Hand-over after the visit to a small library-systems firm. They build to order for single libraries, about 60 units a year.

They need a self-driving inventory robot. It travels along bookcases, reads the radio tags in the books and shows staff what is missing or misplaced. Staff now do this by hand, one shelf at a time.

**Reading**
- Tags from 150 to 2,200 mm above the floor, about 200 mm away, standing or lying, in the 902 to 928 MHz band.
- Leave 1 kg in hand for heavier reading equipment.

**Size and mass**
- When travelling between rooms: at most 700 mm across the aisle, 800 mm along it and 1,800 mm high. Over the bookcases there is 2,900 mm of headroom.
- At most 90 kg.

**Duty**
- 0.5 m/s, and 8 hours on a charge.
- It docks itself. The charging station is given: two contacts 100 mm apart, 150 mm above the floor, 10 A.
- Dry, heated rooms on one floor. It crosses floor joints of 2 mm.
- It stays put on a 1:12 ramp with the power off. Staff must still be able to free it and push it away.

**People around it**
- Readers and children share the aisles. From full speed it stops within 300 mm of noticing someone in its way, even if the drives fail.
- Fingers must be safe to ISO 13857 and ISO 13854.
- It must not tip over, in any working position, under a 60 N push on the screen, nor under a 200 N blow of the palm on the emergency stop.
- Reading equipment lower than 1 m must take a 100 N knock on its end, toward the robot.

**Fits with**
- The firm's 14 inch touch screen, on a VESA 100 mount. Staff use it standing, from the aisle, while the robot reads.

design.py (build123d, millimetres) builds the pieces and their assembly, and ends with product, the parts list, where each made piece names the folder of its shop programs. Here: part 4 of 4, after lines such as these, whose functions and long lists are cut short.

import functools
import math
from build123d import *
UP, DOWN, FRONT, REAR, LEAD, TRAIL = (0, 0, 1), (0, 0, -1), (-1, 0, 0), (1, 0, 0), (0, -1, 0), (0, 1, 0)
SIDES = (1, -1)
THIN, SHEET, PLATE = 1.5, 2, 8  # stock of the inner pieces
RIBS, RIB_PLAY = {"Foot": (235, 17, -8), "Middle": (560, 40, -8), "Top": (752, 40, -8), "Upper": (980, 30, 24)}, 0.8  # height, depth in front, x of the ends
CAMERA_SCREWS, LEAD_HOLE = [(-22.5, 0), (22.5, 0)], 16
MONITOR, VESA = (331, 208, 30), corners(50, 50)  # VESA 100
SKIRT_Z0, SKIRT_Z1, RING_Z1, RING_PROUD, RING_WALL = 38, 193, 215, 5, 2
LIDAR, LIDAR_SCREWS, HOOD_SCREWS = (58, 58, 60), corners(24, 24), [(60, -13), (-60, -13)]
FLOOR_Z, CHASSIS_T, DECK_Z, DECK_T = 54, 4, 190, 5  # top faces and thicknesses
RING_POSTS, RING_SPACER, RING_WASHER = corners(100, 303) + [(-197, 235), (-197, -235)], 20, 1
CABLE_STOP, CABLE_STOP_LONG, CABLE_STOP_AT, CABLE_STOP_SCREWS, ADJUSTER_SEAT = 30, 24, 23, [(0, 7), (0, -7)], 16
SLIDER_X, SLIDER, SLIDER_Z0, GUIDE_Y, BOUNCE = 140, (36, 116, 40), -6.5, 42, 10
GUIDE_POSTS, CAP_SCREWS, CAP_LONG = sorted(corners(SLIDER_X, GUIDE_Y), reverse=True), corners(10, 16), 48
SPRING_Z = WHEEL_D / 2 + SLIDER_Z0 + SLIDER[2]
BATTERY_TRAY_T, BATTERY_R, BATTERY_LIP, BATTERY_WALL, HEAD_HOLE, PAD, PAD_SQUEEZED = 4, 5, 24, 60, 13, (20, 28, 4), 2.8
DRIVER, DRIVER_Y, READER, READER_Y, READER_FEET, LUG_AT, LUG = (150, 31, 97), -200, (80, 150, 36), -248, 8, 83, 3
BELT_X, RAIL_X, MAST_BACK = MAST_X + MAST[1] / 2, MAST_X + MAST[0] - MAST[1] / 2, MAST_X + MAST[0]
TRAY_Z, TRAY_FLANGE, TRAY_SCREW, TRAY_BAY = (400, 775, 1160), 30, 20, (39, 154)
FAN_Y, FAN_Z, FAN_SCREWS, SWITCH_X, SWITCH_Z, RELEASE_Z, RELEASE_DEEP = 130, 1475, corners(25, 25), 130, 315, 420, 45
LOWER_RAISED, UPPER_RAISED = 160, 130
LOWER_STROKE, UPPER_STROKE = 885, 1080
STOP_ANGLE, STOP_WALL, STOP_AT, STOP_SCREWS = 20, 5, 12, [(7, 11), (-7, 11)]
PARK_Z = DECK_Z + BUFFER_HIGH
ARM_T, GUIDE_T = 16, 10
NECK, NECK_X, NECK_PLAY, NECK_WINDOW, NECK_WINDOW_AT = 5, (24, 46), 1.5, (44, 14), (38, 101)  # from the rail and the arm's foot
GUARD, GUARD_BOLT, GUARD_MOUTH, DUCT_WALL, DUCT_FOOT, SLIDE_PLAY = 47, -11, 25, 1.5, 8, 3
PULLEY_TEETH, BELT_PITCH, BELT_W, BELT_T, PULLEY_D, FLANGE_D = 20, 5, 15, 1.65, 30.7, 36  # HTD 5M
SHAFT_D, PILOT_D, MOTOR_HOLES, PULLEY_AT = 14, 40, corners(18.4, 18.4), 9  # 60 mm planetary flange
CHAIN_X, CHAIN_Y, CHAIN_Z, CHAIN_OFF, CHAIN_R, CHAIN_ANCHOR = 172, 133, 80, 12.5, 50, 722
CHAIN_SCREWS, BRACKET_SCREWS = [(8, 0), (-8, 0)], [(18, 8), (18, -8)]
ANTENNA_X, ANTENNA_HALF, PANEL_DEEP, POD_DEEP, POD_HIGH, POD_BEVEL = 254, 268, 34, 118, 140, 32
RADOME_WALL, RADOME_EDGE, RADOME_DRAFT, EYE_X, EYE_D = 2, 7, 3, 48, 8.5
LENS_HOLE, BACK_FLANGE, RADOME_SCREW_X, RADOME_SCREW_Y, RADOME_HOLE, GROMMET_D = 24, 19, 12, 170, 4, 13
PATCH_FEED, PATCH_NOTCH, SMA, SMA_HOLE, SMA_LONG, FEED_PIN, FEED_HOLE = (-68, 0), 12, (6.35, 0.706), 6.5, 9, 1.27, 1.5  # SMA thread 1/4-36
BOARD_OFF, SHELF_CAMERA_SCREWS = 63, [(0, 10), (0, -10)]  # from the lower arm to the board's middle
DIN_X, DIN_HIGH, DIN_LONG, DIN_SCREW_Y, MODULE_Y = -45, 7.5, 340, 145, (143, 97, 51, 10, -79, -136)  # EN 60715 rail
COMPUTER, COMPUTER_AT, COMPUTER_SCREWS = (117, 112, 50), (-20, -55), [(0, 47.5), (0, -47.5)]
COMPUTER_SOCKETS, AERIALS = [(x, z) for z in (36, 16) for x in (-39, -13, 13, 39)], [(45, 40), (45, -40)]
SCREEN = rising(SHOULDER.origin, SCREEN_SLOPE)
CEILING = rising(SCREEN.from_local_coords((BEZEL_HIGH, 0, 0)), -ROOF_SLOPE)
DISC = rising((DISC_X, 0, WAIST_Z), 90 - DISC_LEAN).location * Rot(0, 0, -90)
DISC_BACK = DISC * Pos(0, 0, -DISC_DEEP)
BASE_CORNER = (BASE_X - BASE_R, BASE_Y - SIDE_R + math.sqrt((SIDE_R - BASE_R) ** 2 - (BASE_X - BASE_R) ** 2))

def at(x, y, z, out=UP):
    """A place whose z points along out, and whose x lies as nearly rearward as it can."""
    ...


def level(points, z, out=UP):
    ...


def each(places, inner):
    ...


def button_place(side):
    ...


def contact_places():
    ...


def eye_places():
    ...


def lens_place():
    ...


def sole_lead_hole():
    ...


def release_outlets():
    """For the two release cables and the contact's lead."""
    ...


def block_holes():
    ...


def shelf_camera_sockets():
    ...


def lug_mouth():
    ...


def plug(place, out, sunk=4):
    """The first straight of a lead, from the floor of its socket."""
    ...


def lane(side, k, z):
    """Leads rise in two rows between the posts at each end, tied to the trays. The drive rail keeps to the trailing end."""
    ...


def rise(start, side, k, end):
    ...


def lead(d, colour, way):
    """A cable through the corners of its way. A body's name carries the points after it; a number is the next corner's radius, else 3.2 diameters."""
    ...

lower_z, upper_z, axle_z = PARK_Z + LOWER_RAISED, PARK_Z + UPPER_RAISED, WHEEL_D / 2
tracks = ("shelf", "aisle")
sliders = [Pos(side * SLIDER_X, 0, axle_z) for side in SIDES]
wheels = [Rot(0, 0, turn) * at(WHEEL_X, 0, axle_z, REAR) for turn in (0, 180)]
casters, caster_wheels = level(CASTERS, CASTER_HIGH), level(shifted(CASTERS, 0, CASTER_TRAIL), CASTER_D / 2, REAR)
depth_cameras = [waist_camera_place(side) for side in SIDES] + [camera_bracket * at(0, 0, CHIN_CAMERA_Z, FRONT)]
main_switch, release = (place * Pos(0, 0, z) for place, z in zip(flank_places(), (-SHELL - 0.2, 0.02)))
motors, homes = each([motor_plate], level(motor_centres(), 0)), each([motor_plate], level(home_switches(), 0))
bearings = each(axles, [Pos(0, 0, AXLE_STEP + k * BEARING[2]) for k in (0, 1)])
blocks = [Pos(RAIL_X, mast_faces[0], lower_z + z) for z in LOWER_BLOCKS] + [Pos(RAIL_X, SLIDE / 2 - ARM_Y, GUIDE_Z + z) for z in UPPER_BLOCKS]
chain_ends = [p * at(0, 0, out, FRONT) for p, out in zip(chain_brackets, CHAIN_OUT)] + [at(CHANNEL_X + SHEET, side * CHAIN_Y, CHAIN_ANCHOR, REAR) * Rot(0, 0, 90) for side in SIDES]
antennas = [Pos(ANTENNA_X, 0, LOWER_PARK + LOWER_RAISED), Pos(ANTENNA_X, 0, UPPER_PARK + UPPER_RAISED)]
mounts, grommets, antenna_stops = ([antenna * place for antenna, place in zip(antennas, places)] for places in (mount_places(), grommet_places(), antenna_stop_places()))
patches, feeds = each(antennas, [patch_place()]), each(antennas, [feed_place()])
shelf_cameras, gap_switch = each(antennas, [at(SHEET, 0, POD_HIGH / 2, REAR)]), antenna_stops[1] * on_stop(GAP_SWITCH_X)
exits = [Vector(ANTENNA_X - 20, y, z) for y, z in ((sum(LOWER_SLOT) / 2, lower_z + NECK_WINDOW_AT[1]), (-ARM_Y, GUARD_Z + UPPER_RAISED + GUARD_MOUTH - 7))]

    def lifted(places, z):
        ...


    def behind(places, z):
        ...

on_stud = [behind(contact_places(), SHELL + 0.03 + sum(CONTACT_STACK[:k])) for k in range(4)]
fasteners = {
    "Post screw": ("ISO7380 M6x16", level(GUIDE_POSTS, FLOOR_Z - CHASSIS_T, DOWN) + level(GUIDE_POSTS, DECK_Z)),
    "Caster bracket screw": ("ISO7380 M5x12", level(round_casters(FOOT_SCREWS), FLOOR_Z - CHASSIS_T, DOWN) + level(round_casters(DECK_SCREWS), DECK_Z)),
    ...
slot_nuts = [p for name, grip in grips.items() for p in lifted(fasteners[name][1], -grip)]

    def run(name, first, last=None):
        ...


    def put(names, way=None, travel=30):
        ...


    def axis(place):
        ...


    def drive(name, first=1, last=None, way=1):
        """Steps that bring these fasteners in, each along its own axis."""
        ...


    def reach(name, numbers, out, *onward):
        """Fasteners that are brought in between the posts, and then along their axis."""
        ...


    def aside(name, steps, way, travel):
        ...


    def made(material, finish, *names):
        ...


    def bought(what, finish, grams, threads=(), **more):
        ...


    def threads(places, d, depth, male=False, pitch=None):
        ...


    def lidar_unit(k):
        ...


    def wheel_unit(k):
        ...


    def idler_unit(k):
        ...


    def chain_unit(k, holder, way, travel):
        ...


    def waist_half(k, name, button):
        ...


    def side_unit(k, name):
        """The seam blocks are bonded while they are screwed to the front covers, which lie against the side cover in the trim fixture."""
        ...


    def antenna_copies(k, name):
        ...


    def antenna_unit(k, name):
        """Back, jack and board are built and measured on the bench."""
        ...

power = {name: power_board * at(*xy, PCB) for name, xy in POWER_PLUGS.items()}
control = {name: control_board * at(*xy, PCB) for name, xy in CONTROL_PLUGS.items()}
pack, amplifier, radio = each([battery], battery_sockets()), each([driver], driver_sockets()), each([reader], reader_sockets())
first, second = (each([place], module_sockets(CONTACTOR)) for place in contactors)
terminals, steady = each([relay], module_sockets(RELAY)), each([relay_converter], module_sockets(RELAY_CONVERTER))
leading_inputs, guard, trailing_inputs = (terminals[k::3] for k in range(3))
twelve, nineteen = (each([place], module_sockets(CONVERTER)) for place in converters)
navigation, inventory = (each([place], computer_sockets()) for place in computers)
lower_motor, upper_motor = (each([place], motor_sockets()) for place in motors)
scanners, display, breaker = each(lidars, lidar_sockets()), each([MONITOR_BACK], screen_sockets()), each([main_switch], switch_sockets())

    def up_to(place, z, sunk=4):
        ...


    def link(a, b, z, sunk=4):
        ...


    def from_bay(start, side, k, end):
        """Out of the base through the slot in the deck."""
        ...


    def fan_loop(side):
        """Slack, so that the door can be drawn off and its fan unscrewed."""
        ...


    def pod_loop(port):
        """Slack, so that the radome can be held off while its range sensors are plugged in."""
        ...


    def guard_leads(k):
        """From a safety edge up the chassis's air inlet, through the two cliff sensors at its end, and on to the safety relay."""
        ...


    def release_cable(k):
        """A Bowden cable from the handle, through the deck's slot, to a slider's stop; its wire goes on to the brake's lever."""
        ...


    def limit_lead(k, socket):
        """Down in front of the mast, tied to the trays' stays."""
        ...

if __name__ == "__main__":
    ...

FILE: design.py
    def antenna_leads(k, name):
        """The drag chain, and the coaxial, camera and switch leads that run in it; the range sensors hang on the camera."""
        side, body, out, hole = SIDES[k], f"{name} antenna", exits[k], grommets[k].position
        moving, fixed = (place.position for place in lifted(chain_ends[k::2], CHAIN_OFF))
        crown = (moving.Z + PARK_Z + CHAIN_Z + (LOWER_STROKE, UPPER_STROKE)[k]) / 2 + CHAIN_R + 25
        ports, sensors = each([shelf_cameras[k]], shelf_camera_sockets()), each([antennas[k]], behind(eye_places(), RADOME_WALL + 12))

        def arch(dy):
            return [CHAIN_R, (fixed.X, fixed.Y + dy, crown), body, CHAIN_R, (moving.X, moving.Y + dy, crown)]

        def through(start, row, dy):
            """By a lane and the chain, out to the gap behind the antenna."""
            y, low = moving.Y + dy, fixed.Z - 60 + 2 * side * dy
            if k == 0:  # through the window in the carriage's neck
                x, foot = MAST_BACK + 1, moving.Z - 32 - dy
                on = [(x, y, out.Z + dy), (x, out.Y, out.Z + dy), out + (0, 0, dy)]
            else:  # up the duct, and out through the arm guard
                x, foot = MAST_BACK + 5, upper_z + DUCT_FOOT - 15 + dy
                on = [(x, out.Y - dy, foot), (x, out.Y - dy, out.Z), out - (0, dy, 0)]
            return [*rise(start, side, row, [(fixed.X, fixed.Y + dy, low)]), *arch(dy), (moving.X, y, foot), (x, y, foot), *on]

        def into_pod(dy, dz, x):
            """Down behind the antenna's back, so that no lead crosses a patch."""
            return [(out.X, hole.Y + dy, out.Z + dz)] * (k == 0) + [(out.X, hole.Y + dy, hole.Z), (x, hole.Y + dy, hole.Z)]

        camera, pad = plug(ports[0], 16), (antennas[0] * sole_lead_hole()).position
        slack = [(pad.X, pad.Y + y, hole.Z + z) for y, z in ((130, 0), (130, -25), (0, -25))]  # the pad comes off with the radome
        switch = [*into_pod(-2, -4, pad.X), *slack, pad] if k == 0 else plug(behind([gap_switch], 30)[0], 20, 0)[::-1]
        across, usb = [lane(-1, 5, 330), (-56, 150, 330)] * (k == 0), inventory[15 - 8 * k]
        return [
            lead(16, "black", [fixed + Vector(UP) * 15, *arch(0), moving + Vector(UP) * 15]),
            lead(3, "tan", [*through(up_to(radio[3 * k], 330 - 10 * k) + across, 18, 0), *[out - (0, 35, 0)] * (k == 0), *plug(behind(feeds, SMA_LONG)[k], 11)[::-1]]),
            lead(4, "black", [*through(plug(usb, TRAY_BAY[1] + 4 - side * usb.position.Y), 17, 4), *into_pod(2 - 2 * k, 4, camera[1].X), camera[1] + (0, side * 40, 0), *camera[::-1]]),
            lead(3, "yellow", [*through(up_to((lower_motor[5], upper_motor[3])[k], 340), 20, -4), *switch]),
            *[lead(3, "grey", [body, *pod_loop(port), *plug(sensor, 40)[::-1]]) for port, sensor in zip(ports[1:], sensors)],
        ]

    cables = [
        # battery, main switch, dock
        lead(8, "red", [*plug(pack[0], 85), *plug(breaker[1], 36)[::-1]]),
        lead(8, "red", [*up_to(power["battery"], breaker[0].position.Z, 0), *plug(breaker[0], 36)[::-1]]),
        *[lead(4, colour, from_bay(plug(lug * lug_mouth(), 14) + [(lug.position.X, 235, 116)], 1, k, plug(port, 66) + [(lane(1, k, 0).X, 226, port.position.Z)]))
          for colour, lug, port, k in zip(("red", "black"), on_stud[2], pack[1:], (17, 3))],
        # drive rail
        lead(8, "red", rise(up_to(power["contactors"], 262, 0), 1, 6, up_to(second[3], 540))),
        lead(8, "red", link(first[5], second[4], 525)),
        lead(7, "red", [*up_to(power["wheels"], 250, 0), lane(1, 12, 250), lane(1, 12, 105), (108, 120, 105), (108, DRIVER_Y, amplifier[2].position.Z), plug(amplifier[2], 0)[0]]),
        lead(5, "red", [*up_to(power["lower lift"], 272, 0), lane(1, 14, 272), *up_to(lower_motor[2], 276)[::-1]]),
        lead(5, "red", [*up_to(power["upper lift"], 272, 0), lane(1, 16, 272), (71, 130, 272), *up_to(upper_motor[2], 276)[::-1]]),
        *[lead(6, "black", [f"{name} slider", (side * (SLIDER_X - 17), 0, axle_z), (side * (SLIDER_X - 38), 0, axle_z),
                            "frame", (side * (SLIDER_X - 38), DRIVER_Y, axle_z), plug(port, 0)[0]]) for name, side, port in zip(tracks, SIDES, amplifier)],
        # logic rail and converters
        lead(5, "red", rise(plug(power["converters"], 35, 0), 1, 8, up_to(twelve[4], 545) + [(20, 20, 545)])),
        lead(4, "red", link(twelve[5], steady[1], 480)),
        lead(4, "red", link(twelve[3], nineteen[5], 480)),
        lead(4, "orange", rise(up_to(nineteen[3], 480), -1, 8, plug(navigation[5], 24))),
        lead(4, "orange", rise(up_to(nineteen[0], 480), -1, 4, plug(inventory[4], 24))),
        lead(4, "yellow", rise(up_to(twelve[0], 496), -1, 3, plug(display[1], 70))),
        lead(4, "yellow", rise(up_to(twelve[1], 504), -1, 2, up_to(radio[2], 300))),
        lead(3, "yellow", rise(up_to(twelve[2], 592), 1, 2, plug(control["supply"], 24, 0))),
        # stop circuit
        lead(4, "red", link(steady[0], guard[3], 536)),
        lead(3, "blue", link(guard[1], second[0], 532)),
        lead(3, "blue", link(second[2], first[1], 515)),
        *guard_leads(0), *guard_leads(1),
        lead(4, "yellow", from_bay(plug(scanners[0], 25), 1, 11, up_to(trailing_inputs[5], 580))),
        lead(4, "yellow", from_bay(plug(scanners[2], 25) + [(-10, -225, 160)], -1, 7, up_to(leading_inputs[5], 580))),
        lead(3, "yellow", rise(plug(release * release_outlets()[2], 55, 0), 1, 16, up_to(guard[6], 596))),
        lead(4, "yellow", rise(plug(behind([button_place(-1)], 36)[0], 70, 0), -1, 0, up_to(guard[0], 610))),
        lead(3, "blue", rise(up_to(guard[2], 600), 1, 4, plug(control["relay"], 32, 0))),
        lead(3, "blue", rise(plug(behind([button_place(1)], 30)[0] * Pos(5, 0), 60, 0), 1, 0, up_to(guard[4], 620))),
        # CAN
        lead(3, "green", [*plug(navigation[10], 20), (-7, 25, 840), *up_to(control["computer"], 840, 0)[::-1]]),
        lead(3, "green", rise(plug(control["drives"], 24, 0), 1, 10, up_to(lower_motor[1], 352))),
        lead(3, "green", link(lower_motor[0], upper_motor[1], 304)),
        lead(3, "green", [*up_to(upper_motor[0], 280), *up_to(amplifier[3], 280)[::-1]]),
        lead(3, "green", [*plug(pack[3], 66), (amplifier[4].position.X, -226, pack[3].position.Z), *up_to(amplifier[4], pack[3].position.Z)[::-1]]),
        # limit inputs of the lift motors
        limit_lead(0, lower_motor[3]), limit_lead(1, upper_motor[5]),
        lead(3, "yellow", link(lower_motor[4], upper_motor[4], 324)),
        # control board
        lead(3, "grey", rise(plug(power["latch"], 45, 0), 1, 9, plug(control["latch"], 52, 0))),
        lead(3, "grey", [*plug(behind([button_place(1)], 30)[0], 30, 0), *up_to(control["button"], 845, 0)[::-1]]),
        lead(3, "grey", rise(plug(behind(homes, 30)[0], 25, 0), 1, 15, plug(control["lower home"], 40, 0))),
        lead(3, "grey", rise(plug(behind(homes, 30)[1], 45, 0), 1, 13, plug(control["upper home"], 46, 0))),
        *[lead(3, "black", rise(fan_loop(side), side, 20, up_to(control[f"fan {k}"], 848 + 8 * k, 0) + [(25, side * 160, 848 + 8 * k)])) for k, side in enumerate(SIDES, 1)],
        lead(3, "white", rise([(BASE_CORNER[0] - 10, 310, SKIRT_Z1 + 6), (195, 295, SKIRT_Z1 + 8), (165, 255, SKIRT_Z1 + 10), (140, 230, 240)], 1, 19, plug(control["light"], 30, 0))),
        # computers
        lead(3, "grey", from_bay(plug(scanners[1], 25) + [(-24, 240, 140)], 1, 5, plug(navigation[9], 20) + [(-33, 30, 870)])),
        lead(3, "grey", from_bay(plug(scanners[3], 25) + [(10, -225, 160)], -1, 9, plug(navigation[6], 24))),
        lead(4, "black", [*plug(behind(depth_cameras, 0)[0], 45), *plug(navigation[11], 45)[::-1]]),
        lead(4, "black", [*plug(behind(depth_cameras, 0)[1], 45), *plug(navigation[3], 45)[::-1]]),
        lead(4, "black", [*plug(behind(depth_cameras, 0)[2], 25), (-59, 60, 1235), *plug(inventory[8], 50)[::-1]]),
        lead(5, "black", rise(plug(display[0], 85), -1, 11, plug(inventory[3], 24))),
        lead(3, "grey", rise(plug(behind([DISC_BACK], 30)[0], 25, 0) + [(-70, -60, 880)], -1, 2, plug(inventory[0], 24))),
        lead(5, "blue", rise(up_to(radio[1], 300), -1, 13, plug(inventory[6], 40))),
        lead(5, "blue", rise(plug(navigation[1], 24), -1, 6, plug(inventory[5], 24))),
        *antenna_leads(0, "lower"), *antenna_leads(1, "upper"),
        # brake release
        *release_cable(0), *release_cable(1),
    ]

    white, black, alloy, zinc, dark = "#eceae7 paint", "#141416 paint", "anodised aluminium", "zinc steel", "black plastic"
    hub_motor = "6.5 inch brushless hub servo motor 24 V 150 W, 5 N m rated, 12 N m peak, with two sealed ball bearings, Hall sensors, 4096 count encoder and 5 N m power-off brake (8 W held open) with release lever"
    lift_motor = "NEMA 23 closed-loop stepper motor 24 V 1.2 N m with encoder, CAN driver, 1 N m power-off brake (4 W held open) and 5:1 planetary gearbox"
    caster = "swivel caster 50 mm with ball races, polyurethane wheel, 50 kg"
    idler = "toothed idler pulley HTD 5M, 20 teeth, 15 wide, on two sealed ball bearings 608"
    lifts = (("lower", LOWER_RAISED, LOWER_STROKE, "Lower carriage-1"), ("upper", UPPER_RAISED, UPPER_STROKE, "Slide-1"))
    computer_threads = threads(level(COMPUTER_SCREWS, 0, DOWN), 4, 8)
    switch_thread = threads([at(0, 0, PLATE)], 8, 36, True, 1)
    on_rail = [*run("Contactor", 1, 2), *(f"{name}-1" for name in ("Safety relay", "Relay converter", "Auxiliary converter", "Computer converter"))]
    ribs = [f"{name} rib-1" for name in RIBS]

    product = {
        "name": "library inventory service robot",
        "yearly": 60,
        "pieces": {
            **made("ABS", white, "Skirt", "Lower front cover", "Upper front cover", "Trailing side cover", "Leading side cover", "Top deck", "Lower radome", "Upper radome"),
            **made("ABS", black, "Visor"),
            **made("ABS", "white plastic", "Seam block", "Cover grip", "Foot side rib", "Top side rib", *(f"{name} rib" for name in RIBS)),
            **made("acrylic", "#24101f plastic", "Light ring"),
            **made("acrylic", "#55575a plastic", "Chin window"),
            **made("PC", "#141416 plastic", "Trailing waist band", "Leading waist band"),
            **made("PA12", dark, "Trailing waist carrier", "Leading waist carrier", "Sensor seat"),
            **made("PA12", "#26292a paint", "Speaker disc"),
            **made("PA12", "#474a4f paint", "Trailing cheek", "Leading cheek"),
            **made("PA12", "#b4b7bb paint", "Bezel"),
            **made("PA12", white, "Chin liner", "Right lip end", "Left lip end", "Arm guard", "Slide cap"),
            **made("mild steel S235", zinc, "Counterweight"),
            **made("steel DC01", zinc, "Battery strap"),
            **made("aluminium 5052-H32", white, "Chassis", "Lidar hood", "Column cover", "Trailing door", "Leading door", "Lower antenna back", "Upper antenna back"),
            **made("aluminium 5052-H32", "aluminium", "Deck", "Tray", "Head bracket", "Chain bracket", "Long chain bracket", "Camera bracket", "Speaker bracket",
                   "Right caster bracket", "Left caster bracket", "Battery tray"),
            **made("aluminium 6061-T6", white, "Antenna mount"),
            **made("aluminium 6063-T6", alloy, "Front post", "Rear post", "Mast", "Slide"),
            **made("aluminium 6063-T6", "aluminium", "Trailing shoulder rail", "Leading shoulder rail", "Chain guide"),
            **made("aluminium 6061-T6", "aluminium", "Wheel slider", "Axle cap", "Motor plate", "Idler plate", "Tensioner",
                   "Lower carriage", "Guide plate", "Belt plate", "Upper arm", "Column spacer", "Striker", "Buffer bracket", "Antenna stop", "Cable stop"),
            **made("stainless steel 303", "stainless steel", "Idler axle"),
            **made("steel C45", "blackened steel", "Guide post"),
            **made("spring steel", "blackened steel", "Wheel spring"),
            **made("brass C360", "nickel", "Charging contact"),

            **made("FR4", "green plastic", "Antenna board", "Distribution board", "Control board"),
            "Hub motor stator": bought(hub_motor, "steel", 1950, material="steel"),
            "Hub motor rotor": bought(hub_motor, "black paint", 1000, material="aluminium"),
            "Tyre": bought(hub_motor, "black rubber", 400, material="rubber"),
            "Caster plate": bought(caster, zinc, 90, material="steel"),
            "Caster fork": bought(caster, zinc, 70, material="steel"),
            "Caster wheel": bought(caster, "dark grey plastic", 45),
            "Slider bush": bought("linear ball bush LM12LUU, 12 x 21 x 57, sealed", "steel", 80, material="steel"),
            "Rebound buffer": bought("rubber buffer ring 11.6 x 24 x 6", "black rubber", 2.5, material="rubber"),
            "Post washer": {"bought": "ISO7089 M12"},
            "Post clip": {"bought": "DIN6799 10"},
            "Cable adjuster": bought("Bowden cable adjuster M6", zinc, 7, threads([at(0, 0, ADJUSTER_SEAT - 4)], 6, ADJUSTER_SEAT + 6, True), material="steel"),
            "Brake release": bought("turn-to-lock pull control with two Bowden cables, 22 mm bush, and a break contact 24 V 1 A", dark, 220, threads([Location()], 22, 16, True, 1)),
            "Bump washer": bought("rubber washer 11.6 x 20 x 3", "black rubber", 0.7, material="rubber"),
            "Lidar": bought("2D safety lidar, 270 degrees, 25 m, protective field to 4 m on two safety outputs, 24 V 4 W", dark, 250, threads(level(LIDAR_SCREWS, 0, DOWN), 3, 6)),
            "Battery": bought("LiFePO4 battery pack 25.6 V 60 Ah with BMS protection, charge gauge on CAN, thermistor, 40 A fuse and a diode-blocked charge port, in a glass-epoxy case", "#1668c8 plastic", 12500),
            "Battery pad": bought("self-adhesive EPDM foam pad 28 x 20 x 4", "black rubber", 0.4, material="foam"),
            "Wheel driver": bought("two-channel hub servo driver 24 V, 15 A a channel, CAN, two brake outputs", "black paint", 450),
            "RFID reader": bought("UHF RFID reader 860-960 MHz, ISO 18000-6C, two SMA ports, 12 V 15 W", alloy, 500),
            "Light strip": bought("side-bend LED strip 6 x 12, 12 V 6 W", "white plastic", 110),
            "Ring spacer": bought("hexagon spacer M4 x 20, male and female", zinc, 8, threads([Location()], 4, 8, True) + threads([at(0, 0, RING_SPACER)], 4, 10), material="steel"),
            "Lift motor": bought(lift_motor, "black paint", 2000, threads(level(MOTOR_HOLES, 0), 5, 10)),
            "Lift motor shaft": bought(lift_motor, "steel", 100, material="steel"),
            "Pulley": bought("toothed pulley HTD 5M, 20 teeth, 15 wide, bore 14 with keyway", "aluminium", 38, threads([at(13, 0, PULLEY_AT / 2, REAR)], 4, 6), material="aluminium"),
            "Home switch": bought("inductive home switch M8, NPN, 12 V, 2 mm range on any metal", "nickel", 15, switch_thread),
            "Limit switch": bought("inductive limit switch M8, break contact, 10 to 30 V, 2 mm range on any metal", "nickel", 15, switch_thread),
            "Gap switch": bought("photoelectric proximity switch M8, break contact, 10 to 30 V, 100 mm range", "nickel", 15, switch_thread),
            "Switching pad": bought("self-adhesive safety switching pad 500 x 60 x 4, four-wire, 30 V, trips at 25 N", "light grey rubber", 110, material="rubber"),
            "Safety edge": bought("self-adhesive safety edge, half round 15, 480 long, least bend radius 50, four-wire, 24 V, trips at 25 N", "#eceae7 plastic", 42, material="TPE"),
            "Cliff sensor": bought("laser time-of-flight cliff sensor, range 1 m, with window output and through-wired plugs, 24 V 0.6 W", dark, 20),
            "Antenna jack": bought("SMA bulkhead jack, 50 ohm, with long pin", "brass", 4, threads([at(0, 0, SHEET)], SMA[0], SMA_LONG + SHEET, True, SMA[1]), material="brass"),
            "Jack nut": bought("nut 1/4-36 for an SMA jack", "brass", 0.6, threads([Location()], SMA[0], 2, False, SMA[1]), material="brass"),
            "Idler bearing inner ring": bought(idler, "steel", 4, material="steel"),
            "Idler bearing outer ring": bought(idler, "steel", 8, material="steel"),
            "Idler": bought(idler, "aluminium", 18, material="aluminium"),
            "Lead duct": bought("self-adhesive PVC mini trunking 16 x 16, 1090 long", "white plastic", 130, material="PVC"),
            "Edge guard": bought("rubber edge grommet for 5 mm plate, 410 long", "black rubber", 7, material="rubber"),
            "Cable lug": bought("crimp ring terminal M6, 2.5 mm2", "nickel", 2, material="copper"),
            "Cover washer": bought("large washer 5.3 x 15 x 1.2", zinc, 1.5, material="steel"),
            "Ring washer": bought("rubber washer 4.3 x 10 x 1", "black rubber", 0.1, material="rubber"),  # it keeps the screw head off the acrylic
            "Idler washer": bought("heavy washer 5.3 x 12 x 3", zinc, 2, material="steel"),
            "Lower belt": bought("toothed belt HTD 5M, 15 wide, 2100 long, steel cord", "black rubber", 125, material="rubber"),
            "Upper belt": bought("toothed belt HTD 5M, 15 wide, 2500 long, steel cord", "black rubber", 150, material="rubber"),
            "Belt clamp": bought("toothed clamp plate for HTD 5M, 15 wide", "aluminium", 26, material="aluminium"),
            "Lift buffer": bought("rubber buffer 25 x 20 with M6 stud", "black rubber", 18, threads([Location()], 6, PLATE, True), material="rubber"),
            "Stop buffer": bought("rubber buffer 20 x 15 with M6 stud", "black rubber", 10, threads([Location()], 6, STOP_WALL, True), material="rubber"),
            "Gap buffer": bought("rubber buffer 20 x 25 with M6 stud, 55 Shore", "black rubber", 14, threads([Location()], 6, STOP_WALL, True), material="rubber"),
            "Lower rail": bought("profile rail HGR15, 1040 long", "steel", 1510, material="steel"),
            "Upper rail": bought("profile rail HGR15, 1300 long", "steel", 1890, material="steel"),
            "Rail block": bought("profile rail ball block HGH15CA with wipers", "steel", 180, threads(block_holes(), 4, 5), material="steel"),
            "Chain end": bought("end link of a cable drag chain 12 x 15, bend radius 50, with two M4 brass inserts", dark, 9, threads(level(CHAIN_SCREWS, 0, DOWN), 4, 6.5)),
            "Shelf camera": bought("shelf camera 5 MP with lens and two sensor inputs, USB, 5 V 2 W", dark, 160, threads(level(SHELF_CAMERA_SCREWS, 0, DOWN), 3, 6)),
            "Range sensor": bought("time-of-flight range sensor, single beam, 5 V 0.2 W", dark, 6),
            "Grommet": bought("rubber grommet 13 x 2", "black rubber", 0.5, material="rubber"),
            "DIN rail": bought("top-hat rail 35 x 7.5 to EN 60715, 340 long", zinc, 120, material="steel"),
            "Contactor": bought("DC contactor 32 A, coil 24 V with suppressor, mirror contact, with rail clip", "light grey plastic", 380),
            "Safety relay": bought("configurable two-channel safety relay 24 V, twenty inputs, two timed outputs, contactor monitoring, manual reset, with rail clip", "yellow plastic", 260),
            "Relay converter": bought("DC-DC converter 9-36 V to 24 V 1.25 A, with rail clip", "grey plastic", 120),
            "Auxiliary converter": bought("DC-DC converter 24 V to 12 V 5 A, with rail clip", "grey plastic", 215),
            "Computer converter": bought("DC-DC converter 24 V to 19 V 5 A, with rail clip", "grey plastic", 230),
            "Navigation computer": bought("fanless mini computer with CAN port and six-axis inertial sensor, 19 V 18 W", "dark grey paint", 600, computer_threads),
            "Inventory computer": bought("fanless mini computer, dual core, 8 GB, 256 GB, wireless network, 19 V 15 W", "dark grey paint", 600,
                                         computer_threads + threads(level(AERIALS, COMPUTER[2] + 6), SMA[0], 6, True, SMA[1])),
            "Wireless aerial": bought("stub aerial 2.4 and 5 GHz, SMA", dark, 10, threads([at(0, 0, 0, DOWN)], SMA[0], 7, False, SMA[1])),
            "Depth camera": bought("stereo depth camera, USB, 5 V 2 W", "aluminium", 72, threads(level(CAMERA_SCREWS, 0, DOWN), 3, 5)),
            "Screen": bought("14 inch open-frame touch screen, VESA 100, 12 V 10 W", "#1a2135 plastic", 1300, threads(level(VESA, 0, DOWN), 4, 8)),
            "Screen gasket": bought("self-adhesive soft PU foam strip 7 x 6, 1050 long", "black rubber", 3, material="foam"),
            **{f"{name} foam tape": bought("double-sided acrylic foam tape 36 x 1.1", "dark grey plastic", 12, material="foam") for name in ("Trailing", "Leading")},
            "Speaker": bought("loudspeaker 3 inch with USB amplifier, 5 V 2.5 W", dark, 150),
            "Power button": bought("push button 22 mm, two make contacts for start and reset, 24 V 2 A", "stainless steel", 30, threads([Location()], 22, 16, True, 1)),
            "Emergency stop button": bought("emergency stop button 22 mm, latching, two break contacts, 24 V 3 A", "#a3141e plastic", 45, threads([Location()], 22, 16, True, 1)),
            "Main switch": bought("push-button main switch with 30 A circuit breaker, 32 V, 22 mm bush", dark, 70, threads([at(0, 0, 10)], 22, 10, True, 1)),
            "Panel nut": bought("panel nut M22 x 1", "nickel", 8, threads([at(0, 0, 4)], 22, 4, False, 1)),
            "Fan": bought("fan 60 x 15, 12 V 1.2 W, with threaded corners", dark, 40, threads(level(FAN_SCREWS, 0), 4, 15)),
            "Slot nut": bought("T-slot nut M5, slot 8, with spring ball", zinc, 9, threads([at(0, 0, -0.6)], 5, 6.4), material="steel"),
            "Rail nut": bought("T-slot nut M4, slot 8, with spring ball", zinc, 9, threads([at(0, 0, -0.6)], 4, 6.4), material="steel"),
            **{name: {"bought": size} for name, (size, _) in fasteners.items()},
            "Seam screw": {"bought": fasteners["Seam screw"][0], "finish": "stainless steel"},
        },
        "bodies": {
            "frame": ["Chassis-1"],
            **{f"{name} slider": [f"Wheel slider-{k}", f"Axle cap-{k}", f"Hub motor stator-{k}", *run("Slider bush", 2 * k - 1, 2 * k), *run("Cap screw", 4 * k - 3, 4 * k),
                                  f"Cable stop-{k}", f"Cable adjuster-{k}", f"Adjuster nut-{k}", *run("Cable stop screw", 2 * k - 1, 2 * k)] for k, name in enumerate(tracks, 1)},
            **{f"{name} wheel": [f"Hub motor rotor-{k}", f"Tyre-{k}"] for k, name in enumerate(tracks, 1)},
            **{f"caster {part} {k}": [f"Caster {part}-{k}"] for k in range(1, 5) for part in ("fork", "wheel")},
            "lower antenna": ["Lower carriage-1", "Long chain bracket-1", "Switching pad-1", *run("Rail block", 1, 2), *run("Carriage screw", 1, 8), *antenna_copies(1, "Lower")],
            "upper antenna": ["Slide-1", "Slide cap-1", "Upper rail-1", "Belt plate-1", "Upper arm-1", *run("Rail screw", 10, 20), *run("Rail nut", 10, 20), *run("Slot nut", 1, 5),
                              *run("Belt plate screw", 1, 2), *run("Arm bolt", 1, 3), *run("Clamp nut", 1, 4), "Chain bracket-1", "Gap switch-1", "Switch nut-5",
                              "Arm guard-1", "Lead duct-1", *antenna_copies(2, "Upper")],
            **{f"{lift[0]} pulley": [f"Lift motor shaft-{k}", f"Pulley-{k}", f"Set screw-{k}"] for k, lift in enumerate(lifts, 1)},
            **{f"{lift[0]} idler": [f"Idler-{k}", *run("Idler bearing outer ring", 2 * k - 1, 2 * k)] for k, lift in enumerate(lifts, 1)},
        },
        "joins": [
            *[[f"Slider bush-{k}", f"Wheel slider-{(k + 1) // 2}", "glue"] for k in range(1, 5)],  # retaining compound, cured on the posts
            *[[f"{name}-{k}", f"Guide post-{k}", "press"] for name in ("Rebound buffer", "Bump washer") for k in range(1, 5)],  # stretched over the post
            ["Slide cap-1", "Slide-1", "glue"], *[[f"{name} lip end-{k}", "Skirt-1", "glue"] for name in ("Right", "Left") for k in (1, 2)],
            # Standoffs and radome nuts are clinched: the sheet flows into their undercut
            *[[copy, sheet, "press"] for sheet, first, last in (("Deck-1", 1, 4), ("Tray-2", 5, 8), ("Lower antenna back-1", 9, 16), ("Upper antenna back-1", 17, 24))
              for copy in run("Board standoff", first, last)],
            *[[f"Radome nut-{k}", "Lower antenna back-1" if k < 5 else "Upper antenna back-1", "press"] for k in range(1, 9)],
            *[[f"Range sensor-{k}", "Lower radome-1" if k < 3 else "Upper radome-1", "glue"] for k in range(1, 5)],
            *[[f"Seam insert-{k}", f"Seam block-{k}", "press"] for k in range(1, 13)],  # knurled, and melted in
            *[[f"Seam block-{k}", "Trailing side cover-1" if k < 7 else "Leading side cover-1", "glue"] for k in range(1, 13)],
            *[[rib, "Upper front cover-1" if rib == ribs[-1] else "Lower front cover-1", "glue"] for rib in ribs],
            *[[f"{name}-{k}", f"{cover} side cover-1", "glue"] for name in ("Cover grip", "Foot side rib", "Top side rib") for k, cover in enumerate(("Trailing", "Leading"), 1)],
            *[[f"Antenna jack-{k}", f"Antenna board-{k}", "solder"] for k in (1, 2)],
            *[[copy, "DIN rail-1", "clamp"] for copy in on_rail],
            *[[f"{name} foam tape-1", f"{name} waist {part}-1", "glue"] for name in ("Trailing", "Leading") for part in ("band", "carrier")],
            ["Bezel-1", "Trailing cheek-1", "glue"], ["Bezel-1", "Leading cheek-1", "glue"], ["Chin liner-1", "Upper front cover-1", "glue"], ["Chin window-1", "Chin liner-1", "glue"],
            # These hold by their self-adhesive backs
            ["Battery pad-1", "Battery strap-1", "glue"], ["Battery pad-2", "Battery strap-1", "glue"], ["Light strip-1", "Skirt-1", "glue"], ["Lead duct-1", "Slide-1", "glue"],
            ["Safety edge-1", "Skirt-1", "glue"], ["Safety edge-2", "Skirt-1", "glue"], ["Switching pad-1", "Lower radome-1", "glue"], ["Screen gasket-1", "Screen-1", "glue"],
        ],
        "joints": [
            # The patches sweep 207 to 1092 and 1272 to 2352, the cameras 102 lower: no tag up to there lies more than 90 off a beam's axis.
            # The lower antenna's last 215 need the upper one raised as far.
            *[{"name": f"{name} lift", "type": "slide", "on": "frame", "moves": f"{name} antenna", "at": list(place.position), "axis": UP, "range": [-raised, stroke - raised], **more}
              for (name, raised, stroke, _), place, more in zip(lifts, blocks[::2], ({"after": {"upper lift": 215 - UPPER_RAISED}}, {}))],
            *[{"name": f"{lift[0]} {part}", "type": "hinge", "on": "frame", "moves": f"{lift[0]} {part}", "at": list(place.position), "axis": REAR}
              for part, places in (("pulley", motors), ("idler", bearings[1::2])) for lift, place in zip(lifts, places)],
            # Each slider floats between its springs and the floor.
            *[{"name": f"{name} suspension", "type": "slide", "on": "frame", "moves": f"{name} slider", "at": list(place.position), "axis": UP, "range": [-BOUNCE, BOUNCE], "holds_by": "load"}
              for name, place in zip(tracks, sliders)],
            *[{"name": f"{name} wheel", "type": "hinge", "on": f"{name} slider", "moves": f"{name} wheel", "at": list(place.position), "axis": REAR} for name, place in zip(tracks, wheels)],
            *[{"name": f"caster swivel {k}", "type": "hinge", "on": "frame", "moves": f"caster fork {k}", "at": list(place.position), "axis": UP} for k, place in enumerate(casters, 1)],
            *[{"name": f"caster wheel {k}", "type": "hinge", "on": f"caster fork {k}", "moves": f"caster wheel {k}", "at": list(place.position), "axis": REAR}
              for k, place in enumerate(caster_wheels, 1)],
        ],
        "stops": [
            *[{"joint": f"{name} lift", "at": -raised, "between": [foot, f"Lift buffer-{k}"]} for k, (name, raised, _, foot) in enumerate(lifts, 1)],
            *[{"joint": f"{name} lift", "at": stroke - raised, "between": [f"Striker-{k}", f"Stop buffer-{k}"]} for k, (name, raised, stroke, _) in enumerate(lifts, 1)],
            *[{"joint": f"{name} suspension", "at": -BOUNCE, "between": [f"Wheel slider-{k}", f"Rebound buffer-{2 * k}"]} for k, name in enumerate(tracks, 1)],
            *[{"joint": f"{name} suspension", "at": BOUNCE, "between": [f"Slider bush-{2 * k}", f"Bump washer-{2 * k}"]} for k, name in enumerate(tracks, 1)],
        ],
        "couples": [
            *[{"follows": f"{lift[0]} pulley", "drive": f"{lift[0]} lift", "ratio": -360 / (PULLEY_TEETH * BELT_PITCH), "between": [f"Pulley-{k}", f"Belt clamp-{k}"],
               "belt": f"{lift[0].title()} belt-1"} for k, lift in enumerate(lifts, 1)],
            *[{"follows": f"{lift[0]} idler", "drive": f"{lift[0]} pulley", "between": [f"Idler-{k}", f"Pulley-{k}"], "belt": f"{lift[0].title()} belt-1"} for k, lift in enumerate(lifts, 1)],
        ],
        "springs": [{"copy": f"Wheel spring-{k + 1}", "from": [f"{tracks[k // 2]} slider", [x, y, SPRING_Z]], "to": ["frame", [x, y, DECK_Z - DECK_T]]} for k, (x, y) in enumerate(GUIDE_POSTS)],
        "rolls": {"along": LEAD, "wheels": [[f"{name} wheel", f"Tyre-{k}"] for k, name in enumerate(tracks, 1)] + [[f"caster wheel {k}", f"Caster wheel-{k}"] for k in range(1, 5)]},
        "drives": [  # each lift's driver backs off at 100 N over or under its antenna's weight
            *[{"joint": f"{name} wheel", "by": [f"Hub motor stator-{k}", f"Hub motor rotor-{k}"], "rated": 5, "peak": 12, "speed": 347, "brake": True} for k, name in enumerate(tracks, 1)],
            *[{"joint": f"{lift[0]} lift", "by": [f"Lift motor-{k}", f"Lift motor shaft-{k}"], "rated": 125, "peak": 250, "speed": 200, "brake": True} for k, lift in enumerate(lifts, 1)],
        ],
        # A lift carries only its antenna; the payload is a reserve for a heavier one.
        "tools": [{"on": f"{lift[0].title()} radome-1", "at": list((place * lens_place() * Pos(0, LENS_HOLE)).position), "payload_kg": 1} for lift, place in zip(lifts, antennas)],
        # Rails. Battery 25.6 V, 30 A through the main switch to the distribution board; the dock charges it with 10 A through its own port,
        # whose diode keeps the bare contacts dead. Its gauge reports charge, current and the dock's voltage on CAN.
        #   Drive 25.6 V, fuse 25 A, through two contactors in series: wheel driver 15 A, lift motors 4 A each, with all four brakes.
        #     The first contactor precharges the rail through 10 ohm; the second bridges the resistor 0.3 s later.
        #   Logic 25.6 V, fuse 10 A: the three converters. The power button switches it on, and the control board holds it until the computers have shut down.
        #   24 V 1.25 A: safety relay, contactor coils, lidars, safety edges, cliff sensors.  19 V 5 A: both computers.
        #   12 V 5 A: screen, reader, control board, fans, light strip, home switches.
        # Stocktaking draws 160 W at the pack: electronics 102, relay and coils 9, four brakes 24, steppers 10, traction 15. Nine tenths of 1536 Wh last 8.6 h.
        # Each hub motor's phases, Hall sensors, encoder and brake reach the wheel driver in one cable. Each lift motor's encoder and brake are on its own driver.
        # CAN runs from the navigation computer through the control board, both lift motors and the wheel driver to the battery.
        # The stop button, a lidar's protective field, a safety edge, a cliff sensor or the pulled brake release trips the safety relay. The control board
        # has the drives brake at once, at their rated torque, but at no more than 1.5 m/s2; 0.2 s later both contactors drop, and the springs close the wheel and
        # lift brakes. The power button resets the relay, if both contactors have opened; a field that has been clear for 2 s resets it by itself.
        # On mapped ramps, and just before them, the navigation computer holds the robot to 0.2 m/s.
        # From 0.5 m/s on the level the stop takes 124, or 224 on the brakes alone. Each field reaches 350 ahead of its end and out to x = 400, past the lower pod.
        # It is muted only for docking, at 20 mm/s, where the safety edge stops the robot within 5. A cliff sensor trips on a drop of 40 or a lost echo.
        # Wired to the lift motors' limit inputs, so that they act without a known position: each top limit switch; the gap switch, which bars both
        # antennas from closing under 100; and the pad under the lower pod, which sends it back up. That pod comes down its last 100 at 30 mm/s.
        # The upper antenna rises above the head only in mapped aisles with headroom, and it is parked for every other run.
        # Lidars and waist cameras report to the navigation computer; reader, screen, speaker, chin and shelf cameras to the inventory computer.
        "cables": cables,
        # Battery, fuses, reader, rail modules and lift motors lie behind the lower front cover, computers and tensioners behind the upper one,
        # and the belts behind the doors.
        "order": [
            *put("Chassis-1"),
            *put(run("Right caster bracket", 1, 2) + run("Left caster bracket", 1, 2), UP, 100), *drive("Caster bracket screw", 1, 8),
            *lidar_unit(1), *lidar_unit(2),
            *drive("Hood screw"), *put("Wheel driver-1", UP, 70), *drive("Lug screw", 1, 2),
            *put(run("Counterweight", 1, 2), UP, 140), *drive("Weight screw"), *wheel_unit(1), *wheel_unit(2),
            *drive("Post screw", 1, 4), *put(run("Wheel spring", 1, 4), UP, 80),  # they stand 2.5 over the posts, and the frame's own weight closes them
            *aside("tower frame", put("Deck-1") + drive("Board standoff", 1, 4, -1) + put(run("Edge guard", 1, 2), UP)
                   + put([*run("Front post", 1, 2), *run("Rear post", 1, 2), "Mast-1"], UP) + drive("Frame screw"), UP, 200), *drive("Post screw", 5), *drive("Caster bracket screw", 9),
            *[step for k in range(1, 5) for step in put([f"Caster {part}-{k}" for part in ("plate", "fork", "wheel")], DOWN, 40)], *drive("Caster screw"),
            *put(run("Lift buffer", 1, 2), UP), *put("RFID reader-1", UP), *drive("Lug screw", 3),
            *put("Distribution board-1", UP, 60), *drive("Board screw", 1, 4), *put("Battery tray-1", UP), *drive("Battery screw", 1, 2),
            *aside("skirt", put("Skirt-1") + [step for k, place in enumerate(contact_places(), 1) for step in put(f"Charging contact-{k}", axis(place))]
                   + drive("Contact washer") + drive("Contact nut") + [step for k, place in enumerate(on_stud[2], 1) for step in put(f"Cable lug-{k}", axis(place))]
                   + drive("Contact lock nut") + put("Light strip-1", UP) + put("Safety edge-1", TRAIL, 90) + put("Safety edge-2", LEAD, 90)
                   + put(["Right lip end-1", "Left lip end-1"], REAR) + put(["Right lip end-2", "Left lip end-2"], FRONT), UP, 1500),
            *put(run("Ring spacer", 1, 6), UP), *put("Light ring-1", UP, 1350), *put(run("Ring washer", 1, 6), UP), *drive("Ring screw"),
            *put(run("Rail nut", 1, 9), UP, 1300), *put(run("Slot nut", 6, len(slot_nuts)), UP, 1350),  # their spring balls keep them in place
            *aside("lift drives", put("Motor plate-1") + [step for k in (1, 2) for step in put([f"Lift motor-{k}", f"Lift motor shaft-{k}"], FRONT, 50)] + drive("Motor screw")
                   + put(run("Pulley", 1, 2), REAR, 40) + drive("Set screw") + put(run("Home switch", 1, 2), FRONT) + drive("Switch nut", 1, 2), UP, 1300), *drive("Plate screw", 1, 2),
            *put("Lower rail-1", TRAIL), *drive("Rail screw", 1, 9), *put(run("Rail block", 1, 2), UP, 1120), *put("Lower carriage-1", TRAIL), *drive("Carriage screw"),
            *aside("upper guide", put("Guide plate-1") + put(run("Rail block", 3, 4), LEAD) + drive("Block screw"), LEAD, 30), *drive("Guide plate screw", 3),
            *aside("slide", put("Slide-1") + put(run("Rail nut", 10, 20) + run("Slot nut", 1, 5), UP, 1300) + put("Upper rail-1", TRAIL) + drive("Rail screw", 10)
                   + put("Slide cap-1", UP), UP, 1200),
            *put("Belt plate-1", LEAD), *drive("Belt plate screw"), *drive("Guide plate screw", 1, 2),  # with the slide gauged at its foot
            *put("Upper arm-1", REAR), *put("Arm guard-1", REAR, 50), *drive("Arm bolt"), *put("Lead duct-1", REAR),
            *idler_unit(1), *idler_unit(2),
            {"put": ["Lower belt-1", "Upper belt-1"], "in_place": "wound"},  # endless, and looped over the pulleys before the idlers are drawn up
            *put(run("Belt clamp", 1, 2), FRONT, 50), *put(run("Striker", 1, 2), FRONT, 50), *drive("Clamp screw"), *put(run("Clamp nut", 1, 4), TRAIL, 12),
            *chain_unit(1, "Long chain bracket-1", TRAIL, 30), *chain_unit(2, "Chain bracket-1", LEAD, 30), *drive("Chain screw", 9),
            *aside("power tray", put("Tray-1") + put("DIN rail-1", UP) + drive("Bracket screw", 9) + drive("Bracket nut", 9)
                   + [step for copy in on_rail for step in put(copy, LEAD, DIN_LONG)], FRONT, 350),
            *aside("control tray", put("Tray-2") + drive("Board standoff", 5, 8, -1)
                   + aside("speaker", put("Speaker disc-1") + put(["Speaker-1", "Speaker bracket-1"], [-v for v in axis(DISC)], 40) + drive("Disc screw"), FRONT, 60)
                   + drive("Bracket screw", 7, 8) + drive("Bracket nut", 7, 8)
                   + put("Control board-1", UP) + drive("Board screw", 5, 8) + put("Navigation computer-1", UP) + drive("Computer screw", 1, 2), FRONT, 350),
            *aside("top tray", put("Tray-3") + aside("chin camera", put("Camera bracket-1") + put("Depth camera-3", FRONT) + drive("Camera screw", 5, 6), UP, 30)
                   + drive("Bracket screw", 1, 2) + drive("Bracket nut", 1, 2) + put("Inventory computer-1", UP) + drive("Computer screw", 3) + put(run("Wireless aerial", 1, 2), UP), FRONT, 350),
            *[step for k in (0, 5, 10) for numbers in ((k + 1, k + 2), (k + 3, k + 4)) for step in reach("Tray screw", numbers, 14, (0, 0, -60), (-450, 0, 0))],
            *put([f"Tray screw-{k}" for k in (5, 10, 15)], FRONT, 350),
            *chain_unit(3, "Chain guide-1", REAR, 180), *chain_unit(4, "Chain guide-2", REAR, 180), *drive("Bracket screw", 3, 6), *drive("Bracket nut", 3, 6),
            *put("Head bracket-1", FRONT), *drive("Head bracket screw"), *put(["Trailing shoulder rail-1", "Leading shoulder rail-1"], UP, 60), *drive("Shoulder screw"),
            *put("Top deck-1", UP, 200), *put("Screen-1", SCREEN.z_dir, 60), *put("Screen gasket-1", SCREEN.z_dir),
            *reach("Screen screw", (1, 3), 20, (0, 400, 0)), *reach("Screen screw", (2, 4), 40, (0, 0, -70), (0, 400, 0)),
            *aside("head", put("Bezel-1") + put(["Trailing cheek-1", "Leading cheek-1"], -SCREEN.z_dir) + put("Visor-1", CEILING.z_dir) + drive("Visor screw"), UP, 300),
            *reach("Cheek screw", (1, 2), 30, (0, 0, -60), (0, 200, 0)), *reach("Cheek screw", (3, 4), 30, (0, 0, -60), (0, -200, 0)),
            *waist_half(1, "Trailing", "Power button-1"), *waist_half(2, "Leading", "Emergency stop button-1"),
            *side_unit(1, "Trailing"), *side_unit(2, "Leading"),
            {"put": ["Battery-1"], "path": [[0, 0, BATTERY_LIP], [-220, 0, 0]]},
            {"group": "strap", "steps": put("Battery strap-1") + put(run("Battery pad", 1, 2), DOWN)},
            {"put": ["@strap"], "path": [[0, 0, BATTERY_LIP], [-220, 0, 0]]}, *reach("Battery screw", (3, 4), 40, (-220, 0, 0)),
            *aside("lower front cover", put("Lower front cover-1") + put(ribs[:3], REAR, 230), FRONT, 260),
            *aside("upper front cover", put("Upper front cover-1") + put(ribs[3], REAR, 200) + put("Chin liner-1", REAR, 220) + put("Chin window-1", REAR, 200), FRONT, 260), *drive("Seam screw"),
            *put(run("Column spacer", 1, 3), REAR, 60), *put("Column cover-1", REAR, 60), *drive("Column screw"),
            {"group": "trailing door", "steps": put("Trailing door-1") + put("Fan-1", FRONT) + drive("Fan screw", 1, 4)},
            {"put": ["@trailing door"], "path": [[5, 0, 0], [0, ARM_T - NECK, 0], [80, 0, 0]]},  # its edge slips in beside the carriage's neck
            *aside("leading door", put("Leading door-1") + put("Fan-2", FRONT) + drive("Fan screw", 5), REAR, 80), *drive("Door screw"),
            *antenna_unit(1, "Lower"), *antenna_unit(2, "Upper"),
        ],
        "show": [
            {"move": {"lower lift": -LOWER_RAISED, "upper lift": -UPPER_RAISED}, "seconds": 0.8},
            {"move": {"roll": 600}, "seconds": 1.5},
            {"move": {"lower lift": 450, "upper lift": 560}, "seconds": 2.5},
            {"move": {"roll": 0}, "seconds": 1.5},
            {"move": {"lower lift": 0, "upper lift": 0}, "seconds": 2},
        ],
        "spec": {"grams": 74000, "size": [610, 704, 1680], "volts": 25.6, "watts": 160, "run_hours": 8,
                 "loads": [{"on": "Emergency stop button-1", "newtons": 200, "way": REAR, "at": list(button_place(-1).position)},
                           {"on": "Lower radome-1", "newtons": 100, "way": FRONT, "at": list((antennas[0] * lens_place() * Pos(20 - ANTENNA_HALF, 0)).position)}]},
    }
